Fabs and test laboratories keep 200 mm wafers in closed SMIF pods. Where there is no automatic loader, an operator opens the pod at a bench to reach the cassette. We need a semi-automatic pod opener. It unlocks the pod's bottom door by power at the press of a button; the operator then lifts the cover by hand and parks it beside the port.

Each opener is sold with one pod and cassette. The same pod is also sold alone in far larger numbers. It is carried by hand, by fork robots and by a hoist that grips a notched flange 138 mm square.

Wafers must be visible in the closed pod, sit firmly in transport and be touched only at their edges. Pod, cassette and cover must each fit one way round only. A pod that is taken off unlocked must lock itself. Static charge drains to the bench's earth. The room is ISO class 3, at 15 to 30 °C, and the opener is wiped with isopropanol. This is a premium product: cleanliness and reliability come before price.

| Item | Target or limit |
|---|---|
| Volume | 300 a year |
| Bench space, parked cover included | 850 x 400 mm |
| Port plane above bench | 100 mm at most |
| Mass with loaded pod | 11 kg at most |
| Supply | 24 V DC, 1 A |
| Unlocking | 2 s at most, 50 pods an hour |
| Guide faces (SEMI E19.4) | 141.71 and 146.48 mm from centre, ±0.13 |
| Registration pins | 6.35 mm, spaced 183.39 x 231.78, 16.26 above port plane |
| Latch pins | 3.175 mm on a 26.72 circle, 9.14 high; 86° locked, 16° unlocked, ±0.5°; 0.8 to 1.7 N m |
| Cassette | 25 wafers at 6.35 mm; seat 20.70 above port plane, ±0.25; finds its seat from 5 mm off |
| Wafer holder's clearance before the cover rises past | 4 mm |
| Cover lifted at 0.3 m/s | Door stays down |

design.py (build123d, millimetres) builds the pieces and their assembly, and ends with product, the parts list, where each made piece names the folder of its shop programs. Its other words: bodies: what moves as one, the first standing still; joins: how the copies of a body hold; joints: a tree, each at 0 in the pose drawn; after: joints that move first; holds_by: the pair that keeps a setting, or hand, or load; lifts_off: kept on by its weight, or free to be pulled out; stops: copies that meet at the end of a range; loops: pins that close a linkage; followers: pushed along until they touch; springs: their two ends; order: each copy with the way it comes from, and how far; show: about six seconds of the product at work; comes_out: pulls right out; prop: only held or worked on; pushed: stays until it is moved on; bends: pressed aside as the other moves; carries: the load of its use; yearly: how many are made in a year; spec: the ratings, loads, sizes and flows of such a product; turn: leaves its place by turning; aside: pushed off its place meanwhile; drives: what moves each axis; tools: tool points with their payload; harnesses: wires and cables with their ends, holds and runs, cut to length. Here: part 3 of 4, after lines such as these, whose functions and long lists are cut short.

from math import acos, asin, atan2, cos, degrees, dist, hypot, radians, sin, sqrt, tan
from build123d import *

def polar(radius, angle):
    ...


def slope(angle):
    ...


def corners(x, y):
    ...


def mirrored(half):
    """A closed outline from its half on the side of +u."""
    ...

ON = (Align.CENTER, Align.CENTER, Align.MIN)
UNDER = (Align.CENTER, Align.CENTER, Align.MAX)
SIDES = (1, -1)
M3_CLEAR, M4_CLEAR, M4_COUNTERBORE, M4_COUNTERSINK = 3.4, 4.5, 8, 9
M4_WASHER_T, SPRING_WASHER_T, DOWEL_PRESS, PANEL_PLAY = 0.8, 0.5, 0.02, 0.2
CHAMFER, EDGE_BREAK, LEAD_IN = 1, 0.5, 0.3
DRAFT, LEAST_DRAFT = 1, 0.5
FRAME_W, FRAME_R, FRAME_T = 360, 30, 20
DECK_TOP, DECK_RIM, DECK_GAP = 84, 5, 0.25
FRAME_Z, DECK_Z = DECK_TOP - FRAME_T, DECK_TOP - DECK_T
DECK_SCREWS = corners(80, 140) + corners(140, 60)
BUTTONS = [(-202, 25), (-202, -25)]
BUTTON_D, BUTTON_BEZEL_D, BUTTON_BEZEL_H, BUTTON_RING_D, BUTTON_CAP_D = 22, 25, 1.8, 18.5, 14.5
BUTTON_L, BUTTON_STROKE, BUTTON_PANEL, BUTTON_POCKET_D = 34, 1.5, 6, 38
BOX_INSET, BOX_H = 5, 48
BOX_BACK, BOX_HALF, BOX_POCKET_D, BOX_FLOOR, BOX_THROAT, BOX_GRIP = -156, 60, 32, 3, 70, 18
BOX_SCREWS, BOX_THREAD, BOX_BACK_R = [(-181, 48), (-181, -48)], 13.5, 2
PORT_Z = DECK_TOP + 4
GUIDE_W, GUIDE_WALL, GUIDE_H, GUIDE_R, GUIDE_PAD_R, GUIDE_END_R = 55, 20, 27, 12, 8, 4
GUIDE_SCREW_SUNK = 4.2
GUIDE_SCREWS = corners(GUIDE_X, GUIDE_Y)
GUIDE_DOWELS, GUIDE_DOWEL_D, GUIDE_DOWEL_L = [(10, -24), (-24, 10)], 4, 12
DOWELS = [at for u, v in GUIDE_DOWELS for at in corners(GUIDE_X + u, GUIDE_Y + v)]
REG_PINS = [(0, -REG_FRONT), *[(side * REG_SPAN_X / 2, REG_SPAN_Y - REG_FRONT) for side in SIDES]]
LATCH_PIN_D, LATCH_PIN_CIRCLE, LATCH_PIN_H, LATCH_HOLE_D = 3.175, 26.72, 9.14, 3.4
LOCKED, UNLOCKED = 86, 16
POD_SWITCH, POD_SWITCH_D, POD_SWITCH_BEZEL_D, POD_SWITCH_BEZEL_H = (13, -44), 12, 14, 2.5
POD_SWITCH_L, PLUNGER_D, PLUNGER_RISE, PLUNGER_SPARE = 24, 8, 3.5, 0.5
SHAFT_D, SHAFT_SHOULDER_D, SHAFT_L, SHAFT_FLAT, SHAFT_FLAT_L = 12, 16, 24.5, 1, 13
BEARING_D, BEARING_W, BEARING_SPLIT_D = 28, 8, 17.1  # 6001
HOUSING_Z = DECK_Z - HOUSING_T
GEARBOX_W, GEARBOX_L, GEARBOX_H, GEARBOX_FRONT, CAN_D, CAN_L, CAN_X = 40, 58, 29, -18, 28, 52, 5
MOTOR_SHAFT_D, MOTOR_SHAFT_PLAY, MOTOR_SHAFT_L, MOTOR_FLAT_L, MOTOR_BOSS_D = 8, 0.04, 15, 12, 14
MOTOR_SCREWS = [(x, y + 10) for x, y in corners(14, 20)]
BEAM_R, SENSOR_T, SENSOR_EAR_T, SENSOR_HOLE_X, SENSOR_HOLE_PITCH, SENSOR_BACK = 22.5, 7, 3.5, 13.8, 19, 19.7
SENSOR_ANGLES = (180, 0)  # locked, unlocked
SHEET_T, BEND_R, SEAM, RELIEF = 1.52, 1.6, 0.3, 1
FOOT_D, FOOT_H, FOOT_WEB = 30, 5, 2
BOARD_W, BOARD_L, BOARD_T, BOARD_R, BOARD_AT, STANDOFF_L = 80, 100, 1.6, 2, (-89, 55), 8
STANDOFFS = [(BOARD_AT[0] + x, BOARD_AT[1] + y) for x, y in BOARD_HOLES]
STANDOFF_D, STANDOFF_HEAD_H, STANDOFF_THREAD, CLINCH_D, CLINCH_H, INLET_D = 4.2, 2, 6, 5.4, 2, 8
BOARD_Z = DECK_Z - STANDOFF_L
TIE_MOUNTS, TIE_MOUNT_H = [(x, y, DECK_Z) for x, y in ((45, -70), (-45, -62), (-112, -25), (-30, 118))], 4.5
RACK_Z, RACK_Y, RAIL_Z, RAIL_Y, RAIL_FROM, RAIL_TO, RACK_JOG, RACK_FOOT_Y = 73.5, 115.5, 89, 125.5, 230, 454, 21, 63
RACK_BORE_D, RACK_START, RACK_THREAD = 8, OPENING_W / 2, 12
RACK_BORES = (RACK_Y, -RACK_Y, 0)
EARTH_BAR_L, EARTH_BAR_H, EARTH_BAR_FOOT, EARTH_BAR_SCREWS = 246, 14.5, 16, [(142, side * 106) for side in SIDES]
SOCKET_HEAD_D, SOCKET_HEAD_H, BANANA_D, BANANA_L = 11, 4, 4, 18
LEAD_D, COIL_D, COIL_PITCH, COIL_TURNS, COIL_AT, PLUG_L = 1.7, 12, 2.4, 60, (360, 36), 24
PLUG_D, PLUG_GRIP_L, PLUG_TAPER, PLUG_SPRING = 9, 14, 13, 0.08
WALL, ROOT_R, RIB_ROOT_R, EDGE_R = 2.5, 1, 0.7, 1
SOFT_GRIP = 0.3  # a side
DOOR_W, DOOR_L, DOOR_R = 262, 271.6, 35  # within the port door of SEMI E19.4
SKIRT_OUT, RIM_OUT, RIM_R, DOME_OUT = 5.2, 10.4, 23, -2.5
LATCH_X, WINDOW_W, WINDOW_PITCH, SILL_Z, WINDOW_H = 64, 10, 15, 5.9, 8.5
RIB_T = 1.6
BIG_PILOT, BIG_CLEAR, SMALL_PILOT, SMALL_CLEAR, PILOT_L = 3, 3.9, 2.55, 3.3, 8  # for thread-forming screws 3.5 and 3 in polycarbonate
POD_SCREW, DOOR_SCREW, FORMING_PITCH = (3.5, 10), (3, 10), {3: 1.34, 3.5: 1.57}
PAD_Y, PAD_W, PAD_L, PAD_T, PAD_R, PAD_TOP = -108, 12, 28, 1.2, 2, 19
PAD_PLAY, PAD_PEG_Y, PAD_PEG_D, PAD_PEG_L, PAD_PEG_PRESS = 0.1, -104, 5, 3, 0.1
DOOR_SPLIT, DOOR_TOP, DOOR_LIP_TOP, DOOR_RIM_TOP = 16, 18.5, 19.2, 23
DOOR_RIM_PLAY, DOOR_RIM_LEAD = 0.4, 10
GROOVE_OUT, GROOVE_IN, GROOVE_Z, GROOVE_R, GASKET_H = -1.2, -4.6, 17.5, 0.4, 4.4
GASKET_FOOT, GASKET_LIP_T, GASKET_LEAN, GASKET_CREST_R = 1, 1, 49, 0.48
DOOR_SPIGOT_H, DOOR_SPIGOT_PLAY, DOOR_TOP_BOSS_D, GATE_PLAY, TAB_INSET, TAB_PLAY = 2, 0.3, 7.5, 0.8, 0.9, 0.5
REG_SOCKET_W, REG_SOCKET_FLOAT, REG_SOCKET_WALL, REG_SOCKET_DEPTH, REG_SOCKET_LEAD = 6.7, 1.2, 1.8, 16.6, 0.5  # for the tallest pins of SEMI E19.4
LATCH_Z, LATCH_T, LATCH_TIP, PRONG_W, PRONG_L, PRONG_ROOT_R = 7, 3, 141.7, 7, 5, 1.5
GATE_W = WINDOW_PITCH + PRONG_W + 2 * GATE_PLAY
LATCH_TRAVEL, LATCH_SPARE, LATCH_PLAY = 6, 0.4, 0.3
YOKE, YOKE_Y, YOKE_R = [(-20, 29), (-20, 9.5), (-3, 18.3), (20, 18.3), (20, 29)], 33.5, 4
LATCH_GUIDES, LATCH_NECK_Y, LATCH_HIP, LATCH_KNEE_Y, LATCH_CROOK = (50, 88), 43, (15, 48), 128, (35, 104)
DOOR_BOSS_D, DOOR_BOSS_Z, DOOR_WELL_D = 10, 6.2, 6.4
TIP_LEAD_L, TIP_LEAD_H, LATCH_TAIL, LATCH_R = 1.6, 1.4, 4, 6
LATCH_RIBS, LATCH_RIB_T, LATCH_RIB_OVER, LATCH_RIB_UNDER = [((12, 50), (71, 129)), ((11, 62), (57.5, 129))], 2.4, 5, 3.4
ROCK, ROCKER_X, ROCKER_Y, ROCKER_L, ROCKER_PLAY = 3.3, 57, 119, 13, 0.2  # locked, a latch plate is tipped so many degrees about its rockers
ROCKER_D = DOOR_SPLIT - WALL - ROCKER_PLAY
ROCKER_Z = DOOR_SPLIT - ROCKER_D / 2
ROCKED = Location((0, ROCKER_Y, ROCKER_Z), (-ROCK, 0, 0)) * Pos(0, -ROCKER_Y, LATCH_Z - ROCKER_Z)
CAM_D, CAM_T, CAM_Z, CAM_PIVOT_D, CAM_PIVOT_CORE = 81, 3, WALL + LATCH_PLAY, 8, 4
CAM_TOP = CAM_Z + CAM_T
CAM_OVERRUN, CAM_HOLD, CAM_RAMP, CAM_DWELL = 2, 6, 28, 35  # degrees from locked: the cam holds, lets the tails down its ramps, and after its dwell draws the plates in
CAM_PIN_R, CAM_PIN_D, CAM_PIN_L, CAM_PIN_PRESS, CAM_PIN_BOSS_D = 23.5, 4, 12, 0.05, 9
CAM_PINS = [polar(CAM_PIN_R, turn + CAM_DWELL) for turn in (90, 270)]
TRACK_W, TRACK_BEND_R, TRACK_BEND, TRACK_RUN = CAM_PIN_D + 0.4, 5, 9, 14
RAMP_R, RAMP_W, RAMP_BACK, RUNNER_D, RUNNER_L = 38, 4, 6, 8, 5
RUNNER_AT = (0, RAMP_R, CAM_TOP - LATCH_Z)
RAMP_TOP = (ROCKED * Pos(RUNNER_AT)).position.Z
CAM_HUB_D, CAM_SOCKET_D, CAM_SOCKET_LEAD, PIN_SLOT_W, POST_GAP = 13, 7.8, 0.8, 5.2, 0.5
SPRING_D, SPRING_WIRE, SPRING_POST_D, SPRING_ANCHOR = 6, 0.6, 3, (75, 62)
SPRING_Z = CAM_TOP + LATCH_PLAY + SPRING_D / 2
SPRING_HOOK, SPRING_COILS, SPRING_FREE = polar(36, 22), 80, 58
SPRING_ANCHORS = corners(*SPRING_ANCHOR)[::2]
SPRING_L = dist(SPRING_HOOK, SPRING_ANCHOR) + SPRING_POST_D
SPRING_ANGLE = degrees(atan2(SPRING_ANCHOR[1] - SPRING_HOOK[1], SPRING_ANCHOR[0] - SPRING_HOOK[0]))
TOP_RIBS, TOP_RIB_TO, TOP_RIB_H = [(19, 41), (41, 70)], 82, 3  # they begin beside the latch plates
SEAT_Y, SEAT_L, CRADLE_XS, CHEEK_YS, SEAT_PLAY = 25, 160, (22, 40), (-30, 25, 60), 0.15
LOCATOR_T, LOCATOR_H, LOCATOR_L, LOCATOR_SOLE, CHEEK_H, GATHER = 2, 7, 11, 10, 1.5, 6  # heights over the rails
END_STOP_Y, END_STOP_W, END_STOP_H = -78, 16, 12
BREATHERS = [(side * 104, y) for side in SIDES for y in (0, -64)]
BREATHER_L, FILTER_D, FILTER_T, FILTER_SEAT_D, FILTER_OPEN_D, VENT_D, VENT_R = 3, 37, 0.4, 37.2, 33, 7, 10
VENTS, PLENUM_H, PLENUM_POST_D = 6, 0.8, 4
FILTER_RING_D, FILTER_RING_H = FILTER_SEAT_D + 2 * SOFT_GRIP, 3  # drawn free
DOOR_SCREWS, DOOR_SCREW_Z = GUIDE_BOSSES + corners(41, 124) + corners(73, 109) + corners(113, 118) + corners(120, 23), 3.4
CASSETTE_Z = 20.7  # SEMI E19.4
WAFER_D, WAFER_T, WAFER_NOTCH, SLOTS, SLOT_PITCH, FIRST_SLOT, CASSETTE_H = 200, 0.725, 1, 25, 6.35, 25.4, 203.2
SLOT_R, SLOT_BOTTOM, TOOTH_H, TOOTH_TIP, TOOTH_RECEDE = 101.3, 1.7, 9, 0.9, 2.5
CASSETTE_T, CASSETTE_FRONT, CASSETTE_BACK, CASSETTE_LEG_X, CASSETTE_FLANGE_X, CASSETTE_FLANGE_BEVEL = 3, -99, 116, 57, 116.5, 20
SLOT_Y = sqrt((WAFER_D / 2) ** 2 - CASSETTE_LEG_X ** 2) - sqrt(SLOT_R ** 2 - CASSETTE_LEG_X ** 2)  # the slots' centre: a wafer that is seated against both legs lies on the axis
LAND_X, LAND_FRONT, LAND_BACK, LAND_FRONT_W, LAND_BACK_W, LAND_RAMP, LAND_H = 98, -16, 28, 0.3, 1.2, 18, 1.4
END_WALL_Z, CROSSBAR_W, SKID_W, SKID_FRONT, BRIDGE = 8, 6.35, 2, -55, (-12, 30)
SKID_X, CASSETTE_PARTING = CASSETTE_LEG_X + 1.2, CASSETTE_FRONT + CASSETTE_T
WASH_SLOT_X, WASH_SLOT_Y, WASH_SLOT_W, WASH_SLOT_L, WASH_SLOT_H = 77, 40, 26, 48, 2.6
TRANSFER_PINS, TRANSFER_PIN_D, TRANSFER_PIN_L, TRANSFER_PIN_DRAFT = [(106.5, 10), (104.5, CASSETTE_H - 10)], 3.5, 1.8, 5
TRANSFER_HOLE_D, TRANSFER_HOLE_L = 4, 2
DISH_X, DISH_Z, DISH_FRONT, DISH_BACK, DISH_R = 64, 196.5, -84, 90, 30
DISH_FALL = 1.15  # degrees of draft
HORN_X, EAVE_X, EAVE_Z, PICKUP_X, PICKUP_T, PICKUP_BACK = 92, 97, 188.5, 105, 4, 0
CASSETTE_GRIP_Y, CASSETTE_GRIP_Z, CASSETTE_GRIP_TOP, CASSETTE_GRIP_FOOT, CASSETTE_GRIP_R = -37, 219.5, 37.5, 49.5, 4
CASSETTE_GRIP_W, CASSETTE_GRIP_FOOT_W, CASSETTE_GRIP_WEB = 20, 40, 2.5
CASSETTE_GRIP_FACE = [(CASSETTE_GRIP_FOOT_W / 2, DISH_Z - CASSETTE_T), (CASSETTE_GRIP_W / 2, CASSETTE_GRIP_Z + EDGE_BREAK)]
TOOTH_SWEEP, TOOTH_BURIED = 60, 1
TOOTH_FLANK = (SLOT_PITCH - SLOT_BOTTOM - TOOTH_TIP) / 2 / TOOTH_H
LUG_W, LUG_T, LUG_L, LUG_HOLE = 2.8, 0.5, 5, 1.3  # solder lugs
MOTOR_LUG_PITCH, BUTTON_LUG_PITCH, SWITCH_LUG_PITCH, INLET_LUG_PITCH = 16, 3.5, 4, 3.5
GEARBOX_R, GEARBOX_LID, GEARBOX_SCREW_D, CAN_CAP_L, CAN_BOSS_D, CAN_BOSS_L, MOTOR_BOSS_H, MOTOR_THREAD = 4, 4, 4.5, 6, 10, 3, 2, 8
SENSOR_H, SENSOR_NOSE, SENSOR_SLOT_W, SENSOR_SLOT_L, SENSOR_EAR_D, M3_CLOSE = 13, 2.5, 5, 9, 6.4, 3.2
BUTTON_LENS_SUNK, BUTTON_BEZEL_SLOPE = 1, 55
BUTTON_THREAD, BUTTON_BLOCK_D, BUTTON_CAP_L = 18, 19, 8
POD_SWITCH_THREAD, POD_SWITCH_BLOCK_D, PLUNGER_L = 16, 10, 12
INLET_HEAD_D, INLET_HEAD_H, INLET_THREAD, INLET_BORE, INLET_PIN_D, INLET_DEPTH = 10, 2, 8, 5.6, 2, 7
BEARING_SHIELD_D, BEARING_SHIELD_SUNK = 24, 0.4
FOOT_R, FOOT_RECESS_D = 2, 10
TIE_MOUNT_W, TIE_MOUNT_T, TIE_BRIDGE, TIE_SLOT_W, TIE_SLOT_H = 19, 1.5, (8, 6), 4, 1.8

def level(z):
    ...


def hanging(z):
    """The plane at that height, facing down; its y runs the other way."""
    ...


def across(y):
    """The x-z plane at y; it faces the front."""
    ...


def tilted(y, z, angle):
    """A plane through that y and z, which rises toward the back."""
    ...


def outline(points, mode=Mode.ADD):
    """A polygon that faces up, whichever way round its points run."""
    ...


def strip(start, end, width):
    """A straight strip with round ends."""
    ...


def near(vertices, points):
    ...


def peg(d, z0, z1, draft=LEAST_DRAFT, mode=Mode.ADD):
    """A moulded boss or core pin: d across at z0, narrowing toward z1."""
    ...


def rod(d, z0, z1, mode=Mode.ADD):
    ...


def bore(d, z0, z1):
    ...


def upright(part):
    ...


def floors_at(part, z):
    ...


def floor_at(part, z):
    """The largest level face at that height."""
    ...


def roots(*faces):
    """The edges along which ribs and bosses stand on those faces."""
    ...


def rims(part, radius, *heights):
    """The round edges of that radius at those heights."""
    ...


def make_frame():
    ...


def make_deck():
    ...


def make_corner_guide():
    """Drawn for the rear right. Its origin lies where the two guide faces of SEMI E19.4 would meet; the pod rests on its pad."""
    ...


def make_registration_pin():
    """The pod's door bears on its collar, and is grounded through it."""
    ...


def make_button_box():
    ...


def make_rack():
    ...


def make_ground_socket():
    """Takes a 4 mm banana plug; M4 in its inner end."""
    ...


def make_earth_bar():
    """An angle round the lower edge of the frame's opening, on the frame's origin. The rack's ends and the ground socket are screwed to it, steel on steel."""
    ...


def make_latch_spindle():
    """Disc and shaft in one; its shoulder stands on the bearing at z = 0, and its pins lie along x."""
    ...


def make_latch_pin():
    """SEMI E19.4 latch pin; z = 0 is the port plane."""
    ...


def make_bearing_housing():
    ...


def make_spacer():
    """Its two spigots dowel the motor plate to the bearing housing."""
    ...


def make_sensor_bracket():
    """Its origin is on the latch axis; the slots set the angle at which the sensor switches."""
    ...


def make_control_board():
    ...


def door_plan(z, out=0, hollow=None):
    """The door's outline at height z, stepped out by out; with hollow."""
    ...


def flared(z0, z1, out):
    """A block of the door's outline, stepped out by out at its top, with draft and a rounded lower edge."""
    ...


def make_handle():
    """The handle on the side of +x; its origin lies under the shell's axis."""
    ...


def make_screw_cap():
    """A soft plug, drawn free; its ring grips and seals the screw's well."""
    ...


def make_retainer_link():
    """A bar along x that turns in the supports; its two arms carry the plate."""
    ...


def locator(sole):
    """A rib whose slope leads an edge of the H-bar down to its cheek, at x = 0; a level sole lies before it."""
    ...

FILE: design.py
def make_door_top():
    """It shares the base's origin. Rails and sloped locators seat the cassette's H-bar, to SEMI E19.4."""
    spigot, tab = -WALL - DOOR_SPIGOT_PLAY, DOOR_L / 2 - TAB_INSET - RIB_T / 2
    peg_floor, sleeve = PAD_TOP - PAD_T - PAD_PEG_L - PANEL_PLAY, SPRING_Z + SPRING_D / 2 + LATCH_PLAY
    with BuildPart() as top:
        extrude(door_plan(DOOR_SPLIT), DOOR_LIP_TOP - DOOR_SPLIT, taper=DRAFT)
        extrude(door_plan(DOOR_LIP_TOP, DOME_OUT - WALL - DOOR_RIM_PLAY), DOOR_RIM_TOP - DOOR_LIP_TOP, taper=DOOR_RIM_LEAD)  # leads the shell in
        add(flared(DOOR_TOP, DOOR_RIM_TOP, DOME_OUT - 2 * WALL), mode=Mode.SUBTRACT)
        fillet(top.edges().group_by(Axis.Z)[-1], EDGE_BREAK)
        extrude(door_plan(GROOVE_Z, GROOVE_OUT, GROOVE_IN), GASKET_H, mode=Mode.SUBTRACT)
        fillet(floor_at(top, GROOVE_Z).edges() + roots(floors_at(top, DOOR_LIP_TOP).sort_by_distance((0, 0, 0))[0]), GROOVE_R)
        with BuildSketch(level(DOOR_TOP)):
            with Locations(*[(side * SKID_X, SEAT_Y) for side in SIDES]):
                Rectangle(WALL, SEAT_L)
        extrude(amount=CASSETTE_Z - DOOR_TOP, taper=DRAFT)
        with Locations(*[(side * x, 0) for side in SIDES for x in CRADLE_XS]), PolarLocations(CROSSBAR_W / 2 + SEAT_PLAY, 2, 90):
            add(locator(CROSSBAR_W / 2 + SEAT_PLAY))
        with Locations(*[(0, y) for y in CHEEK_YS]), PolarLocations(SKID_X + SKID_W / 2 + SEAT_PLAY, 2):
            add(locator(LOCATOR_SOLE))
        with BuildSketch(level(DOOR_TOP)):  # a cassette that is turned about stands on these end stops with its skids, and the shell won't go down
            with Locations(*[(side * SKID_X, END_STOP_Y) for side in SIDES]):
                SlotOverall(END_STOP_W, WALL)
        extrude(amount=CASSETTE_Z + END_STOP_H - DOOR_TOP, taper=DRAFT)
        fillet(roots(floor_at(top, DOOR_TOP)), RIB_ROOT_R)
        with BuildSketch(level(PAD_TOP - PAD_T)):
            with Locations((0, PAD_Y)):
                RectangleRounded(PAD_W, PAD_L, PAD_R)
        extrude(amount=PAD_T, mode=Mode.SUBTRACT)
        with Locations((0, PAD_PEG_Y)):  # a blind boss for the pad's peg
            peg(PAD_PEG_D + 2 * RIB_T, DOOR_SPLIT, peg_floor - RIB_T)
            bore(PAD_PEG_D, peg_floor, PAD_TOP)
        with BuildSketch(hanging(DOOR_SPLIT)):  # tabs that close the gates over the latch tips
            with Locations(*corners(LATCH_X, tab)):
                Rectangle(GATE_W - 2 * GATE_PLAY, RIB_T)
        extrude(amount=DOOR_SPLIT - LATCH_Z - LATCH_T - TAB_PLAY, taper=DRAFT)
        with BuildSketch(hanging(DOOR_SPLIT)):  # ribs under the cassette's rails; they rest on the base's two long ribs
            for x, y in TOP_RIBS:
                with Locations(*corners((x + TOP_RIB_TO) / 2, y)):
                    Rectangle(TOP_RIB_TO - x, RIB_T)
        extrude(amount=TOP_RIB_H, taper=DRAFT)
        with Locations(*DOOR_SCREWS):  # the four on the middle line guide the latch plates
            peg(DOOR_TOP_BOSS_D, DOOR_SPLIT, DOOR_BOSS_Z)
            peg(SMALL_PILOT, DOOR_BOSS_Z, DOOR_TOP - RIB_T, mode=Mode.SUBTRACT)
        with Locations(*BREATHERS):  # the filters' seats, and the vents that let air in until the gasket parts
            peg(FILTER_SEAT_D + 2 * RIB_T, DOOR_SPLIT, DOOR_SPLIT - BREATHER_L)
            bore(FILTER_SEAT_D, DOOR_SPLIT, DOOR_SPLIT - BREATHER_L)
            bore(FILTER_OPEN_D, DOOR_SPLIT, DOOR_SPLIT + PLENUM_H)
            rod(PLENUM_POST_D, DOOR_SPLIT, DOOR_TOP)
            with PolarLocations(VENT_R, VENTS // 2, 120, 180):  # they open under the cassette
                bore(VENT_D, DOOR_SPLIT, DOOR_TOP)
        with Locations(*SPRING_ANCHORS):  # sleeves steady the springs' posts and keep the hooks on them
            peg(SPRING_POST_D + 2 * RIB_T, DOOR_SPLIT, sleeve)
            peg(SPRING_POST_D + PANEL_PLAY, sleeve, DOOR_SPLIT, mode=Mode.SUBTRACT)
        with BuildSketch(hanging(DOOR_SPLIT)):  # a spigot locates it in the base's rim
            add(door_plan(0, spigot, spigot - RIB_T))
            with GridLocations(2 * LATCH_X, 0, 2, 1):
                Rectangle(GATE_W + 2 * RIB_T, DOOR_L, mode=Mode.SUBTRACT)
        extrude(amount=DOOR_SPIGOT_H)
        fillet(roots(floor_at(top, DOOR_SPLIT)), RIB_ROOT_R)
        with Locations(*REG_PINS):  # the ends of the registration sockets
            peg(REG_SOCKET_W, DOOR_SPLIT, REG_SOCKET_DEPTH, 60, Mode.SUBTRACT)
    return top.part


def make_filter_ring():
    """A soft ring, drawn free; squeezed between the door's halves, it seals the rim of a breather's membrane and backs it with a cross."""
    with BuildPart() as clamp:
        with BuildSketch():
            with PolarLocations(0, 2, angular_range=180):
                Rectangle(FILTER_OPEN_D + 1, RIB_T)
        extrude(amount=FILTER_RING_H)
        add(ring(FILTER_RING_D, FILTER_OPEN_D, FILTER_RING_H))
        chamfer(rims(clamp, FILTER_RING_D / 2, FILTER_RING_H), EDGE_BREAK)
    return clamp.part


def cam_ramp():
    """The ramp under the rear plate's tail: a level crest, then a helix down to the cam's face."""
    rise = RAMP_TOP - CAM_TOP
    with BuildPart() as ramp:
        with BuildSketch(Plane.XZ.rotated((0, 0, 90 - RAMP_BACK))), Locations((RAMP_R, CAM_TOP + rise / 2)):
            Trapezoid(RAMP_W, rise, 90 - DRAFT)
        revolve(axis=Axis.Z, revolution_arc=RAMP_BACK + CAM_HOLD + CAM_RAMP)
        draft(upright(ramp), level(CAM_TOP), DRAFT)
        fillet([e for e in ramp.edges() if e.center().X > 0 and e.bounding_box().size.Z > rise / 2], EDGE_R)
        with BuildLine(mode=Mode.PRIVATE) as fall:
            Helix(rise * 360 / CAM_RAMP, 2 * rise, RAMP_R, (0, 0, CAM_TOP), lefthand=True)
        start = Rot(0, 0, 90 + CAM_HOLD + 1.5 * CAM_RAMP)
        with BuildSketch(start * Plane.XZ.location), Locations((RAMP_R, CAM_TOP + rise / 2)):
            Rectangle(RAMP_W + 2 * WALL, 2 * rise)
        sweep(path=start * fall.wire(), is_frenet=True, mode=Mode.SUBTRACT)
    return ramp.part


def make_cam():
    """Drawn locked, on the door's origin. It locks in two stages: its two pins push the plates out, then its ramps lift their tails.
    It lies over the door's slots, so that the pod seats only with the pins in its latch holes."""
    with BuildPart() as cam:
        rod(CAM_D, CAM_Z, CAM_TOP)
        peg(CAM_HUB_D, CAM_TOP, DOOR_SPLIT - LATCH_PLAY)
        with PolarLocations(LATCH_PIN_CIRCLE / 2, 2, LOCKED):
            peg(CAM_SOCKET_D, CAM_TOP, LATCH_PIN_H)
        with Locations(*[(side * SPRING_HOOK[0], side * SPRING_HOOK[1]) for side in SIDES]):
            peg(SPRING_POST_D, CAM_TOP, DOOR_SPLIT - POST_GAP)
        with Locations(*CAM_PINS):
            peg(CAM_PIN_BOSS_D, CAM_TOP, LATCH_Z - LATCH_PLAY)
        fillet(roots(floor_at(cam, CAM_TOP)), RIB_ROOT_R)
        with PolarLocations(0, 2):
            add(cam_ramp())
        peg(CAM_PIVOT_D + LATCH_PLAY, CAM_Z, DOOR_SPLIT, mode=Mode.SUBTRACT)
        chamfer(rims(cam, (CAM_PIVOT_D + LATCH_PLAY) / 2, CAM_Z), RIB_ROOT_R)
        with PolarLocations(LATCH_PIN_CIRCLE / 2, 2, LOCKED):  # latch holes of SEMI E19.4
            peg(LATCH_HOLE_D + 0.05, CAM_Z, DOOR_SPLIT, mode=Mode.SUBTRACT)
            peg(LATCH_HOLE_D + 2 * CAM_SOCKET_LEAD, CAM_Z, CAM_Z + CAM_SOCKET_LEAD, 45, Mode.SUBTRACT)
        with Locations(*CAM_PINS):
            bore(CAM_PIN_D - CAM_PIN_PRESS, CAM_Z, LATCH_Z)
    return cam.part

def make_latch_plate():
    """The plate on the side of +y, pushed out and level; z = 0 is its underside.
    It is a lever of 4 to 1 about its rockers: when the cam lifts its tail, its tips press on the shell's sills and draw the door up."""
    outer, inner, root = LATCH_X + (WINDOW_PITCH + PRONG_W) / 2, LATCH_X - (WINDOW_PITCH + PRONG_W) / 2, LATCH_TIP - PRONG_L
    with BuildPart() as plate:
        with BuildSketch() as plan:
            flank, crook = [(LATCH_TAIL, LATCH_NECK_Y), LATCH_HIP, (outer, LATCH_KNEE_Y)], [(inner, LATCH_KNEE_Y), LATCH_CROOK]
            prongs = [(outer, LATCH_TIP), (outer - PRONG_W, LATCH_TIP), (outer - PRONG_W, root), (inner + PRONG_W, root), (inner + PRONG_W, LATCH_TIP), (inner, LATCH_TIP)]
            outline(YOKE + mirrored([(LATCH_TAIL, YOKE_Y), *flank, *prongs, *crook]))
            fillet(near(plan.vertices(), [p for at in flank + crook for p in corners(*at)]), LATCH_R)
            fillet(plan.vertices().filter_by_position(Axis.Y, root - 0.01, root + 0.01), PRONG_ROOT_R)
            fillet(near(plan.vertices(), YOKE + corners(LATCH_TAIL, YOKE_Y)), YOKE_R)
            with BuildLine(mode=Mode.PRIVATE) as track:  # the cam's pin dwells in the arc while the ramp works, and drives the plate in the straight
                dwell = CenterArc((0, 0), CAM_PIN_R, 90 + CAM_DWELL + CAM_OVERRUN, -CAM_DWELL - CAM_OVERRUN)
                bend = JernArc(dwell @ 1, dwell % 1, TRACK_BEND_R, TRACK_BEND)
                PolarLine(bend @ 1, TRACK_RUN, TRACK_BEND)
            SlotArc(track.wire(), TRACK_W, mode=Mode.SUBTRACT)
            with Locations(*[(0, y + LATCH_TRAVEL / 2) for y in LATCH_GUIDES]):
                SlotOverall(LATCH_TRAVEL + DOOR_TOP_BOSS_D + 2 * LATCH_SPARE, DOOR_TOP_BOSS_D + PANEL_PLAY, rotation=90, mode=Mode.SUBTRACT)
        extrude(amount=LATCH_T)
        split(bisect_by=Plane(ROCKED.inverse() * Pos(0, 0, SILL_Z)))  # the tips' soles lie flat on the sills
        with BuildSketch(Plane.YZ):  # a lead for the sills of a warped shell
            outline([(LATCH_TIP - TIP_LEAD_L, 0), (LATCH_TIP, 0), (LATCH_TIP, TIP_LEAD_H)])
        extrude(amount=outer, both=True, mode=Mode.SUBTRACT)
        for face, height in ((level(LATCH_T), 2 * LATCH_T), (Plane.XY.rotated((0, 180, 0)), LATCH_RIB_UNDER)):
            with BuildSketch(face):  # ribs on both faces run straight from the tail to the tips
                for start, end in LATCH_RIBS:
                    strip(start, end, LATCH_RIB_T)
                mirror(about=Plane.YZ)
            extrude(amount=height, taper=DRAFT)
            fillet(plate.edges(Select.LAST).group_by(Axis(face.location))[0], RIB_ROOT_R)
        split(bisect_by=tilted(ROCKER_Y, LATCH_T + LATCH_RIB_OVER, ROCK), keep=Keep.BOTTOM)
        with BuildSketch(*[Plane.YZ.offset(side * ROCKER_X) for side in SIDES]):  # the rockers are webs whose round ends slide between the door's halves
            with Locations((ROCKER_Y, ROCKER_Z - LATCH_Z)):
                Circle(ROCKER_D / 2)
            with Locations((ROCKER_Y, LATCH_T / 2)):
                outline(mirrored([(LATCH_RIB_T / 2 - abs(z) * slope(DRAFT), z) for z in (-ROCKER_D, 0, ROCKER_D)]), Mode.INTERSECT)
        extrude(amount=ROCKER_L / 2, both=True)
        with BuildPart():  # a round runner rides on the cam's ramp
            with Locations(Location(RUNNER_AT, (ROCK - 90, 0, 0)) * Pos(0, -RUNNER_D / 2)):
                Cylinder(RUNNER_D / 2, RUNNER_L)
            split(bisect_by=Plane.XY, keep=Keep.BOTTOM)
    return plate.part


def make_cam_spring():
    """Extension spring, hooked on a post of the cam and one of the door."""
    with BuildPart() as spring:
        rod(SPRING_D, 0, SPRING_L)
        bore(SPRING_D - 2 * SPRING_WIRE, 0, SPRING_L)
    return spring.part


def make_gasket():
    """FKM of 60 Shore A, post-cured and washed; drawn free. Its lip leans far enough to slide on the shell's ledge, and the latch bends it down with about 45 N.
    The unlocked shell's weight bends it only a little, so that the seal parts as soon as the shell is lifted."""
    crest = GROOVE_IN + (GASKET_H - GASKET_FOOT) * slope(GASKET_LEAN)
    with BuildPart() as gasket:
        for out, mode in ((crest + GASKET_LIP_T / cos(radians(GASKET_LEAN)), Mode.ADD), (crest, Mode.SUBTRACT)):
            with BuildSketch(hanging(GASKET_H)):
                add(door_plan(0, out))
            extrude(amount=GASKET_H - GASKET_FOOT, taper=GASKET_LEAN, mode=mode)
        fillet(gasket.edges().group_by(Axis.Z)[-1], GASKET_CREST_R)
        extrude(door_plan(0, GROOVE_OUT + SOFT_GRIP, GROOVE_IN - SOFT_GRIP), GASKET_FOOT)
        fillet(roots(floor_at(gasket, GASKET_FOOT)), GROOVE_R)
        fillet(gasket.edges().group_by(Axis.Z)[0], GROOVE_R)
    return gasket.part


def make_glide_pad():
    with BuildPart() as pad:
        with BuildSketch():
            RectangleRounded(PAD_W - 2 * PAD_PLAY, PAD_L - 2 * PAD_PLAY, PAD_R - PAD_PLAY)
        extrude(amount=PAD_T)
        with Locations((0, PAD_PEG_Y - PAD_Y)):  # a peg is pressed into the door
            rod(PAD_PEG_D + PAD_PEG_PRESS, 0, -PAD_PEG_L)
        chamfer(pad.edges().group_by(Axis.Z)[0], LEAD_IN)
    return pad.part


# ---------------------------------------------------------------- Pod: cassette

def cassette_floor(inset):
    """The end wall over the H-bar: its underside, or with inset its top."""
    return tilted(0, END_WALL_Z + inset, DRAFT)


def cassette_plan(inset):
    """What lies between the middle plane and the side wall's outside, less inset: straight from the mouth, round the wafers, then along the rear leg."""
    radius, leg = SLOT_R + CASSETTE_T - inset, CASSETTE_LEG_X + CASSETTE_T - inset
    start, end = [(x, y + SLOT_Y) for x, y in (polar(radius, DRAFT), polar(radius, degrees(acos(leg / radius))))]
    with BuildSketch() as plan:
        with BuildLine():
            Polyline(end, (leg - (CASSETTE_BACK - end[1]) * slope(DRAFT), CASSETTE_BACK), (0, CASSETTE_BACK), (0, CASSETTE_FRONT), (start[0] + (start[1] - CASSETTE_FRONT) * slope(DRAFT), CASSETTE_FRONT), start)
            RadiusArc(start, end, -radius)
        make_face()
        if not inset:
            fillet(near(plan.vertices(), [end]), CASSETTE_T)
    return plan.sketch


def cassette_block(inset):
    """That plan, solid, up to the dished end wall, which falls toward the back."""
    eave = (SLOT_R + 2 * CASSETTE_T, EAVE_Z)
    with BuildPart() as block:
        with BuildSketch(across(CASSETTE_FRONT)) as section:
            outline(mirrored([(eave[0], -CASSETTE_T), eave, (EAVE_X, CASSETTE_H - EDGE_BREAK), (DISH_X, DISH_Z)]))
            if inset:
                offset(amount=-inset, kind=Kind.INTERSECTION)
            fillet(section.vertices().filter_by_position(Axis.X, -DISH_X - 1, DISH_X + 1), DISH_R + inset)
            fillet(section.vertices().group_by(Axis.Y)[-1], ROOT_R)
        extrude(amount=CASSETTE_BACK - CASSETTE_FRONT + CASSETTE_T, dir=(-slope(LEAST_DRAFT), 1, -slope(DISH_FALL)))
        extrude(cassette_plan(inset), CASSETTE_H, dir=(0, 0, 1), mode=Mode.INTERSECT)
        split(bisect_by=cassette_floor(inset))
    return block.part


def cassette_tooth():
    """One tooth about z = 0: it follows the wafers' edge behind their axis, and recedes into the wall toward the mouth."""
    root, heading = (SLOT_PITCH - SLOT_BOTTOM) / 2, Location((0, SLOT_Y, 0), TOOTH_RECEDE)
    with BuildPart() as tooth:
        with BuildSketch(heading * Plane.XZ.location, mode=Mode.PRIVATE) as section:
            outline([(u, v) for v, u in mirrored([(TOOTH_TIP / 2, SLOT_R - TOOTH_H), (root + TOOTH_BURIED * TOOTH_FLANK, SLOT_R + TOOTH_BURIED)])])
        revolve(section.sketch.faces(), Axis(heading), TOOTH_SWEEP)
        extrude(section.sketch, 2 * SLOT_R)
        for y, z, crest in ((LAND_BACK, root, LAND_BACK_W), (LAND_FRONT, root, LAND_FRONT_W), (LAND_FRONT - LAND_RAMP, root - LAND_H, LAND_FRONT_W)):
            with BuildSketch(across(y)), Locations((LAND_X, z)):  # a narrow land carries the wafer level, as high as its seat at the back
                outline(mirrored([(crest / 2, 0), ((crest + LAND_H) / 2, -LAND_H)]))
        loft(ruled=True)
        extrude(cassette_plan(TOOTH_BURIED), SLOT_PITCH, both=True, mode=Mode.INTERSECT)
        split(bisect_by=Plane((CASSETTE_LEG_X, SLOT_R, 0), z_dir=polar(1, TOOTH_RECEDE)))
    return tooth.part


def cassette_grip():
    """The arch on the end wall, with a web in its middle; its feet are wider than its top."""
    foot = DISH_Z - CASSETTE_T
    lean = (CASSETTE_GRIP_FOOT - CASSETTE_GRIP_TOP) / (CASSETTE_GRIP_Z - foot)
    inner = CASSETTE_GRIP_FOOT - CASSETTE_T * hypot(1, lean)
    knee, crook = (CASSETTE_GRIP_TOP, CASSETTE_GRIP_Z), (inner - lean * (CASSETTE_GRIP_Z - CASSETTE_T - foot), CASSETTE_GRIP_Z - CASSETTE_T)
    web = (CASSETTE_GRIP_WEB / 2, crook[1])
    with BuildPart() as grip:
        with BuildSketch(across(CASSETTE_GRIP_Y - CASSETTE_GRIP_FOOT_W / 2)) as arch:
            outline(mirrored([(web[0], foot), web, crook, (inner, foot), (CASSETTE_GRIP_FOOT, foot), knee]))
            fillet(near(arch.vertices(), corners(*knee)), CASSETTE_GRIP_R)
            fillet(near(arch.vertices(), corners(*crook) + corners(*web)), ROOT_R)
        extrude(amount=-CASSETTE_GRIP_FOOT_W)
        draft([f for f in grip.faces() if abs(f.normal_at().Y) < 0.5 and f.center().Z > foot + 1], across(CASSETTE_GRIP_Y), -LEAST_DRAFT)
        with BuildSketch(Plane.YZ):
            with Locations((CASSETTE_GRIP_Y, 0)):
                outline(mirrored(CASSETTE_GRIP_FACE))
        extrude(amount=DISH_X, both=True, mode=Mode.INTERSECT)
    return grip.part


def make_cassette():
    """Open to the front, on its H-bar end; the origin lies on the wafers' axis, in the end face."""
    edge = CASSETTE_LEG_X - ROOT_R - EDGE_BREAK
    with BuildPart() as cassette:
        add(cassette_block(0))
        with BuildSketch(across(CASSETTE_PARTING)) as flange:
            outline([(EAVE_X, 0), (PICKUP_X + 1, 0), (CASSETTE_FLANGE_X, CASSETTE_FLANGE_BEVEL), (CASSETTE_FLANGE_X, CASSETTE_H - CASSETTE_FLANGE_BEVEL),
                     (PICKUP_X + 1, CASSETTE_H), (HORN_X, CASSETTE_H)])
            fillet(flange.vertices().group_by(Axis.X)[-1], CASSETTE_GRIP_R)
        extrude(amount=CASSETTE_T)
        fillet(cassette.edges(Select.NEW).sort_by(SortBy.LENGTH)[-1], ROOT_R)
        with BuildSketch(Plane((PICKUP_X, CASSETTE_PARTING, CASSETTE_H), x_dir=(1, 0, 0), z_dir=(0, 1, 0))):  # the ledge by which a robot picks it up
            Rectangle(PICKUP_X - HORN_X - 1, PICKUP_T, align=(Align.MAX, Align.MIN))
        extrude(amount=PICKUP_BACK - CASSETTE_PARTING, taper=LEAST_DRAFT)
        with BuildPart(mode=Mode.SUBTRACT) as room:
            add(cassette_block(CASSETTE_T))
            fillet([e for e in room.faces().sort_by(Axis.Z)[0].edges() if e.bounding_box().min.X > 1], ROOT_R)
        with BuildSketch(level(CASSETTE_H)) as scoop:  # the end wall stands back from the flanges and from the legs' tips
            outline([(0, CASSETTE_FRONT), (HORN_X, CASSETTE_FRONT), (DISH_X, DISH_FRONT), (0, DISH_FRONT)])
            fillet(near(scoop.vertices(), [(DISH_X, DISH_FRONT)]), DISH_R)
            with BuildSketch():
                add(cassette_plan(CASSETTE_T))
                split(bisect_by=across(DISH_BACK), keep=Keep.BOTTOM)
        extrude(amount=CASSETTE_H - EAVE_Z, dir=(0, 0, -1), mode=Mode.SUBTRACT)
        with BuildSketch() as openings:  # the H-bar end is open before and behind its bridge
            outline([(0, BRIDGE[0]), (edge, BRIDGE[0]), (edge, SKID_FRONT), (HORN_X, CASSETTE_FRONT), (0, CASSETTE_FRONT)])
            with Locations((0, BRIDGE[1])):
                Rectangle(edge - EDGE_BREAK, CASSETTE_BACK, align=Align.MIN)
            fillet(near(openings.vertices(), [(edge, BRIDGE[0]), (edge - EDGE_BREAK, BRIDGE[1])]), CASSETTE_GRIP_R)
        extrude(amount=END_WALL_Z + 2 * CASSETTE_T, mode=Mode.SUBTRACT)
        tooth = cassette_tooth()
        with Locations(*[(0, 0, FIRST_SLOT + (k - 0.5) * SLOT_PITCH) for k in range(SLOTS + 1)]):
            add(tooth)
        with BuildSketch(Plane((WASH_SLOT_X, WASH_SLOT_Y, CASSETTE_H / 2), x_dir=(1, 0, 0), z_dir=(0, 1, 0))):  # a wash slot behind each wafer
            with GridLocations(0, SLOT_PITCH, 1, SLOTS):
                Rectangle(WASH_SLOT_W, WASH_SLOT_H)
        extrude(amount=WASH_SLOT_L, taper=LEAST_DRAFT, mode=Mode.SUBTRACT)
        mirror(about=Plane.YZ)
        with BuildPart() as fittings:  # the H-bar and the grip
            with BuildSketch():
                Rectangle(2 * SKID_X, CROSSBAR_W)
                with Locations(*[(side * SKID_X, SKID_FRONT) for side in SIDES]):
                    Rectangle(SKID_W, CASSETTE_BACK - SKID_FRONT - 1, align=(Align.CENTER, Align.MIN))
            extrude(amount=END_WALL_Z + 2 * CASSETTE_T)
            draft(upright(fittings), Plane.XY, -LEAST_DRAFT)
            split(bisect_by=cassette_floor(CASSETTE_T / 2), keep=Keep.BOTTOM)
            add(cassette_grip())
            with Locations(*[Location((-x, CASSETTE_FRONT, z), (90, 0, 0)) for x, z in TRANSFER_PINS]):
                peg(TRANSFER_PIN_D, 0, TRANSFER_PIN_L, TRANSFER_PIN_DRAFT)  # pins and holes mate two cassettes for a transfer
        with BuildPart(mode=Mode.SUBTRACT):
            with BuildSketch():  # the crossbar is cored from below
                Rectangle(2 * edge, CROSSBAR_W - 2 * SKID_W)
            extrude(amount=END_WALL_Z, taper=DRAFT)
            with Locations(*[Location((x, CASSETTE_FRONT, z), (90, 0, 0)) for x, z in TRANSFER_PINS]):
                peg(TRANSFER_HOLE_D, 0, -TRANSFER_HOLE_L, TRANSFER_PIN_DRAFT)
    return cassette.part


# ---------------------------------------------------------------- Bought parts

def make_wafer():
    with BuildPart() as wafer:
        with BuildSketch():
            Circle(WAFER_D / 2)
            with Locations((0, -WAFER_D / 2 - WAFER_NOTCH)):  # the notch of SEMI M1
                RegularPolygon(2 * WAFER_NOTCH, 4, mode=Mode.SUBTRACT)
        extrude(amount=WAFER_T)
    return wafer.part


def make_breather_filter():
    with BuildPart() as membrane:
        rod(FILTER_D, 0, FILTER_T)
    return membrane.part


def solder_lug():
    """It hangs from z = 0; a row of them runs along x."""
    with BuildPart() as lug:
        with BuildSketch(Plane.YZ) as blade:
            Rectangle(LUG_W, LUG_L, align=(Align.CENTER, Align.MAX))
            fillet(blade.vertices().group_by(Axis.Y)[0], LUG_W / 3)
            with Locations((0, LUG_W / 2 - LUG_L)):
                Circle(LUG_HOLE / 2, mode=Mode.SUBTRACT)
        extrude(amount=LUG_T / 2, both=True)
    return lug.part


def make_gearmotor():
    """A worm gearbox with a screwed lid, and the motor's can behind it; its mounting face is z = 0."""
    middle, lid = GEARBOX_FRONT + GEARBOX_L / 2, GEARBOX_LID - GEARBOX_H
    with BuildPart() as motor:
        for z, depth in ((0, lid), (lid, -GEARBOX_LID)):
            with BuildPart() as half:
                with BuildSketch(level(z)), Locations((0, middle)):
                    RectangleRounded(GEARBOX_W, GEARBOX_L, GEARBOX_R)
                extrude(amount=depth)
                chamfer(half.edges().filter_by(Plane.XY), EDGE_BREAK)
        rod(MOTOR_BOSS_D - MOTOR_SHAFT_PLAY, 0, MOTOR_BOSS_H)
        with Locations(Location((CAN_X, GEARBOX_FRONT + GEARBOX_L + CAN_L, -GEARBOX_H / 2), (90, 0, 0))):
            rod(CAN_D, CAN_CAP_L, CAN_L + GEARBOX_R)
            rod(CAN_D - 2 * EDGE_BREAK, 0, CAN_CAP_L)
            rod(CAN_BOSS_D, 0, -CAN_BOSS_L)
            with GridLocations(MOTOR_LUG_PITCH, 0, 2, 1):
                add(solder_lug())
        bore(MOTOR_SHAFT_D, MOTOR_BOSS_H, lid)
        with Locations(*MOTOR_SCREWS):
            bore(4, 0, -MOTOR_THREAD)
            bore(GEARBOX_SCREW_D + 2 * EDGE_BREAK, -GEARBOX_H, lid - GEARBOX_LID / 2)
            rod(GEARBOX_SCREW_D, PANEL_PLAY - GEARBOX_H, lid)
    return motor.part


def make_gearmotor_shaft():
    with BuildPart() as shaft:
        rod(MOTOR_SHAFT_D - MOTOR_SHAFT_PLAY, GEARBOX_LID - GEARBOX_H, MOTOR_SHAFT_L)
        chamfer(shaft.edges().group_by(Axis.Z)[-1], EDGE_BREAK)
        with Locations((MOTOR_SHAFT_D / 2, 0, MOTOR_SHAFT_L - MOTOR_FLAT_L)):
            Box(2 * SHAFT_FLAT, MOTOR_SHAFT_D, MOTOR_SHAFT_L, align=ON, mode=Mode.SUBTRACT)
    return shaft.part


def make_fork_sensor():
    """Its beam runs along z through the origin."""
    with BuildPart() as sensor:
        with Locations((-SENSOR_NOSE, 0, 0)):
            Box(SENSOR_BACK + SENSOR_NOSE, SENSOR_T, SENSOR_H, align=(Align.MIN, Align.CENTER, Align.CENTER))
            Box(SENSOR_SLOT_L, SENSOR_T, SENSOR_SLOT_W, align=(Align.MIN, Align.CENTER, Align.CENTER), mode=Mode.SUBTRACT)
        with BuildSketch(across(SENSOR_EAR_T - SENSOR_T / 2)):
            with Locations((SENSOR_HOLE_X, 0)):
                SlotCenterToCenter(SENSOR_HOLE_PITCH, SENSOR_EAR_D, rotation=90)
                with GridLocations(0, SENSOR_HOLE_PITCH, 1, 2):
                    Circle(M3_CLOSE / 2, mode=Mode.SUBTRACT)
        extrude(amount=SENSOR_EAR_T)
    return sensor.part


def make_button():
    with BuildPart() as button:
        peg(BUTTON_BEZEL_D, EDGE_BREAK, BUTTON_BEZEL_H, BUTTON_BEZEL_SLOPE)
        rod(BUTTON_BEZEL_D, 0, EDGE_BREAK)
        rod(BUTTON_D, 0, -BUTTON_THREAD)
        rod(BUTTON_BLOCK_D, -BUTTON_THREAD, LUG_L - BUTTON_L)
        with Locations(Location((0, 0, LUG_L - BUTTON_L), 90)), GridLocations(BUTTON_LUG_PITCH, 0, 4, 1):
            add(solder_lug())
        bore(BUTTON_RING_D, BUTTON_BEZEL_H, -BUTTON_LENS_SUNK)
        bore(BUTTON_CAP_D + PANEL_PLAY, 0, -BUTTON_CAP_L - BUTTON_STROKE)
    return button.part


def make_button_lens():
    with BuildPart() as lens:
        rod(BUTTON_RING_D, -BUTTON_LENS_SUNK, BUTTON_BEZEL_H - PANEL_PLAY)
        bore(BUTTON_CAP_D + PANEL_PLAY, -BUTTON_LENS_SUNK, BUTTON_BEZEL_H)
    return lens.part


def make_button_cap():
    with BuildPart() as cap:
        rod(BUTTON_CAP_D, -BUTTON_CAP_L, BUTTON_BEZEL_H)
        chamfer(cap.edges().group_by(Axis.Z)[-1], LEAD_IN)
    return cap.part


def make_pod_switch():
    with BuildPart() as switch:
        rod(POD_SWITCH_BEZEL_D, 0, POD_SWITCH_BEZEL_H)
        chamfer(switch.edges().group_by(Axis.Z)[-1], EDGE_BREAK)
        rod(POD_SWITCH_D, 0, -POD_SWITCH_THREAD)
        rod(POD_SWITCH_BLOCK_D, -POD_SWITCH_THREAD, LUG_L - POD_SWITCH_L)
        with Locations((0, 0, LUG_L - POD_SWITCH_L)), GridLocations(SWITCH_LUG_PITCH, 0, 2, 1):
            add(solder_lug())
        bore(PLUNGER_D + PANEL_PLAY, POD_SWITCH_BEZEL_H, -PLUNGER_L - PLUNGER_SPARE)
    return switch.part


def make_pod_plunger():
    with BuildPart() as plunger:
        rod(PLUNGER_D, -PLUNGER_L, PORT_Z - DECK_TOP)
        chamfer(plunger.edges().group_by(Axis.Z)[-1], CHAMFER)
    return plunger.part


def make_inlet():
    with BuildPart() as inlet:
        rod(INLET_HEAD_D, 0, INLET_HEAD_H)
        rod(INLET_D, 0, -INLET_THREAD)
        with Locations((0, 0, -INLET_THREAD)), GridLocations(INLET_LUG_PITCH, 0, 2, 1):
            add(solder_lug())
        bore(INLET_BORE, INLET_HEAD_H, -INLET_DEPTH)
        rod(INLET_PIN_D, -INLET_DEPTH, 0)
    return inlet.part


def make_foot():
    """Its top is z = 0."""
    with BuildPart() as foot:
        rod(FOOT_D, 0, -FOOT_H)
        fillet(foot.edges().group_by(Axis.Z)[0], FOOT_R)
        bore(M4_CLEAR, 0, -FOOT_H)
        bore(FOOT_RECESS_D, -FOOT_WEB, -FOOT_H)
    return foot.part


def make_tie_mount():
    with BuildPart() as mount:
        Box(TIE_MOUNT_W, TIE_MOUNT_W, TIE_MOUNT_T, align=ON)
        Box(*TIE_BRIDGE, TIE_MOUNT_H, align=ON)
        with Locations((0, 0, TIE_MOUNT_T)):
            Box(TIE_SLOT_W, TIE_MOUNT_W, TIE_SLOT_H, align=ON, mode=Mode.SUBTRACT)
    return mount.part


def make_ground_plug():
    """Its pin points to -z."""
    with BuildPart() as plug:
        rod(BANANA_D + PLUG_SPRING, 0, -BANANA_L)
        rod(PLUG_D, 0, PLUG_GRIP_L)
        peg(PLUG_D, PLUG_GRIP_L, PLUG_L, PLUG_TAPER)
    return plug.part


def ring(outside, inside, height):
    with BuildPart() as piece:
        rod(outside, 0, height)
        bore(inside, 0, height)
    return piece.part


def make_bearing_outer_ring():
    """With the balls and both shields."""
    with BuildPart() as bearing:
        add(ring(BEARING_D, BEARING_SPLIT_D + PANEL_PLAY, BEARING_W))
        chamfer(rims(bearing, BEARING_D / 2, 0, BEARING_W), LEAD_IN)
        bore(BEARING_SHIELD_D, 0, BEARING_SHIELD_SUNK)
        bore(BEARING_SHIELD_D, BEARING_W - BEARING_SHIELD_SUNK, BEARING_W)
    return bearing.part


def circlip(outside, inside, thickness):
    with BuildPart() as clip:
        add(ring(outside, inside, thickness))
        Box(outside, inside / 5, thickness, align=(Align.MIN, Align.CENTER, Align.MIN), mode=Mode.SUBTRACT)
    return clip.part


def dowel(d, length):
    with BuildPart() as pin:
        rod(d, 0, length)
        chamfer(rims(pin, d / 2, 0, length), d / 10)
    return pin.part


def hexagon(across_flats, z):
    with BuildSketch(level(z)) as sketch:
        RegularPolygon(across_flats / 2, 6, major_radius=False)
    return sketch.sketch


def nut(d, across_flats, height):
    with BuildPart() as piece:
        extrude(hexagon(across_flats, 0), height)
        bore(d, 0, height)
    return piece.part


def clinch_nut():
    with BuildPart() as piece:
        rod(7.9, 0, CLINCH_H)
        rod(CLINCH_D, 0, -0.9)
        bore(4, -0.9, CLINCH_H)
    return piece.part


def clinch_standoff():
    """Its head is pressed into a blind hole, below z = 0."""
    with BuildPart() as piece:
        rod(STANDOFF_D, 0, STANDOFF_L)
        rod(CLINCH_D, 0, -STANDOFF_HEAD_H)
        bore(3, STANDOFF_L - STANDOFF_THREAD, STANDOFF_L)
    return piece.part


def cap_screw(d, length):
    head, key = {3: (5.5, 2.5), 4: (7, 3)}[d]
    with BuildPart() as screw:
        rod(head, 0, d)
        chamfer(rims(screw, head / 2, d), d / 10)
        rod(d, 0, -length)
        extrude(hexagon(key, d), -0.55 * d, mode=Mode.SUBTRACT)
    return screw.part


def countersunk_screw(length):
    with BuildPart() as screw:
        peg(8.96, 0, -2.48, 45)
        rod(4, 0, -length)
        extrude(hexagon(2.5, 0), -1.8, mode=Mode.SUBTRACT)
    return screw.part


def button_screw(length):
    with BuildPart() as screw:
        rod(7.6, 0, 2.2)
        fillet(rims(screw, 3.8, 2.2), 1.9)
        rod(4, 0, -length)
        extrude(hexagon(2.5, 2.2), -1.4, mode=Mode.SUBTRACT)
    return screw.part


def set_screw(length):
    with BuildPart() as screw:
        rod(4, 0, -length)
        chamfer(rims(screw, 2, -length), 0.45)
        extrude(hexagon(2, 0), -2, mode=Mode.SUBTRACT)
    return screw.part


def forming_screw(d, length):
    head, height = {3: (5.3, 2), 3.5: (6.1, 2.5)}[d]
    with BuildPart() as screw:
        rod(head, 0, height)
        fillet(rims(screw, head / 2, height), height / 2)
        rod(d, 0, -length)
        chamfer(rims(screw, d / 2, -length), LEAD_IN)
        with Locations(Location((0, 0, height), 0), Location((0, 0, height), 90)):
            Box(d, d / 5, height / 2, align=UNDER, mode=Mode.SUBTRACT)
    return screw.part


def at(x, y, z, turn=0):
    return Location((x, y, z), turn)


def under(x, y, z):
    """Upside down: for what is fitted from below."""
    return Location((x, y, z), (180, 0, 0))


DRIVE = Rot(0, 0, LOCKED)
POD = Pos(0, 0, PORT_Z)
HALF_TURNS = (Rot(0, 0, 0), Rot(0, 0, 180))
RACK_SEATS = [Location((RACK_START - SHEET_T, y, RACK_Z), (0, -90, 0)) for y in RACK_BORES]
SENSOR_TURNS = [Rot(0, 0, angle) for angle in SENSOR_ANGLES]
SPRING_PLACES = [POD * turn * at(*SPRING_HOOK, SPRING_Z, SPRING_ANGLE) * Location((-SPRING_POST_D / 2, 0, 0), (0, 90, 0)) for turn in HALF_TURNS]

if __name__ == "__main__":
    guide, registration_pin, latch_pin, spacer, bracket = make_corner_guide(), make_registration_pin(), make_latch_pin(), make_spacer(), make_sensor_bracket()
    handle, screw_cap, link, latch_plate, cam_spring, wafer = make_handle(), make_screw_cap(), make_retainer_link(), make_latch_plate(), make_cam_spring(), make_wafer()
    m3x8, m4_washer, pod_screw, door_screw = cap_screw(3, 8), ring(9, 4.3, M4_WASHER_T), forming_screw(*POD_SCREW), forming_screw(*DOOR_SCREW)
    spring_washer, earth_z = ring(9, 4.3, SPRING_WASHER_T), FOOT_H + SHEET_T + CLINCH_H
    assembly = Compound(children=[
        at(0, 0, FRAME_Z) * make_frame(),  # Frame-1
        at(0, 0, DECK_Z) * make_deck(),  # Deck-1
        *[at(x, y, DECK_TOP) * countersunk_screw(16) for x, y in DECK_SCREWS],  # Deck screw
        *[at(x, y, DECK_TOP, 90 * k) * guide for k, (x, y) in enumerate(GUIDE_SCREWS)],  # Corner guide
        *[at(x, y, DECK_Z) * dowel(GUIDE_DOWEL_D, GUIDE_DOWEL_L) for x, y in DOWELS],  # Guide dowel
        *[at(x, y, DECK_TOP + GUIDE_H - GUIDE_SCREW_SUNK) * cap_screw(4, 30) for x, y in GUIDE_SCREWS],  # Guide screw

        *[at(x, y, DECK_TOP) * registration_pin for x, y in REG_PINS],  # Registration pin
        *[under(x, y, DECK_Z) * ring(10, 5.3, 1) for x, y in REG_PINS],  # Pin washer
        *[under(x, y, DECK_Z - 1) * nut(5, 8, 4.7) for x, y in REG_PINS],  # Pin nut
        at(*POD_SWITCH, DECK_TOP) * make_pod_switch(),  # Pod switch-1
        at(*POD_SWITCH, DECK_TOP) * make_pod_plunger(),  # Pod plunger-1
        under(*POD_SWITCH, DECK_Z) * nut(POD_SWITCH_D, 14, 2.5),  # Pod switch nut-1
        *[at(x, y, DECK_TOP) * make_button() for x, y in BUTTONS],  # Button
        at(*BUTTONS[0], DECK_TOP) * make_button_lens(),  # Close lens-1
        at(*BUTTONS[1], DECK_TOP) * make_button_lens(),  # Open lens-1
        *[at(x, y, DECK_TOP) * make_button_cap() for x, y in BUTTONS],  # Button cap
        *[under(x, y, DECK_TOP - BUTTON_PANEL) * nut(BUTTON_D, 25, 3) for x, y in BUTTONS],  # Button nut
        at(0, 0, FRAME_Z - BOX_H) * make_button_box(),  # Button box-1
        *[under(x, y, FRAME_Z - BOX_GRIP) * cap_screw(4, 30) for x, y in BOX_SCREWS],  # Box screw
        at(RACK_START, 0, 0) * make_rack(),  # Rack-1
        Location((FRAME_W / 2, 0, RACK_Z), (0, 90, 0)) * make_ground_socket(),  # Ground socket-1
        Location((FRAME_W / 2 + SOCKET_HEAD_H, 0, RACK_Z), (0, 90, 0)) * make_ground_plug(),  # Ground plug-1
        at(0, 0, FRAME_Z) * make_earth_bar(),  # Earth bar-1
        *[under(x, y, FRAME_Z - SHEET_T) * button_screw(12) for x, y in EARTH_BAR_SCREWS],  # Bar screw
        *[place * m4_washer for place in RACK_SEATS],  # Rack washer
        *[place * at(0, 0, M4_WASHER_T) * spring_washer for place in RACK_SEATS],  # Spring washer
        *[place * at(0, 0, M4_WASHER_T + SPRING_WASHER_T) * cap_screw(4, 12) for place in RACK_SEATS],  # Rack screw
        *[under(*place) * make_tie_mount() for place in TIE_MOUNTS],  # Tie mount
        *[under(x, y, DECK_Z) * clinch_standoff() for x, y in STANDOFFS],  # Standoff
        Location((*BOARD_AT, BOARD_Z), (0, 180, 0)) * make_control_board(),  # Control board-1
        *[under(x, y, BOARD_Z - BOARD_T) * cap_screw(3, 6) for x, y in STANDOFFS],  # Board screw

        DRIVE * at(0, 0, DECK_Z) * make_latch_spindle(),  # Latch spindle-1
        *[DRIVE * at(side * LATCH_PIN_CIRCLE / 2, 0, PORT_Z) * latch_pin for side in SIDES],  # Latch pin
        at(0, 0, HOUSING_Z) * make_bearing_housing(),  # Bearing housing-1
        at(0, 0, DECK_Z - BEARING_W) * make_bearing_outer_ring(),  # Bearing outer ring-1
        at(0, 0, DECK_Z - BEARING_W) * ring(BEARING_SPLIT_D, SHAFT_D, BEARING_W),  # Bearing inner ring-1
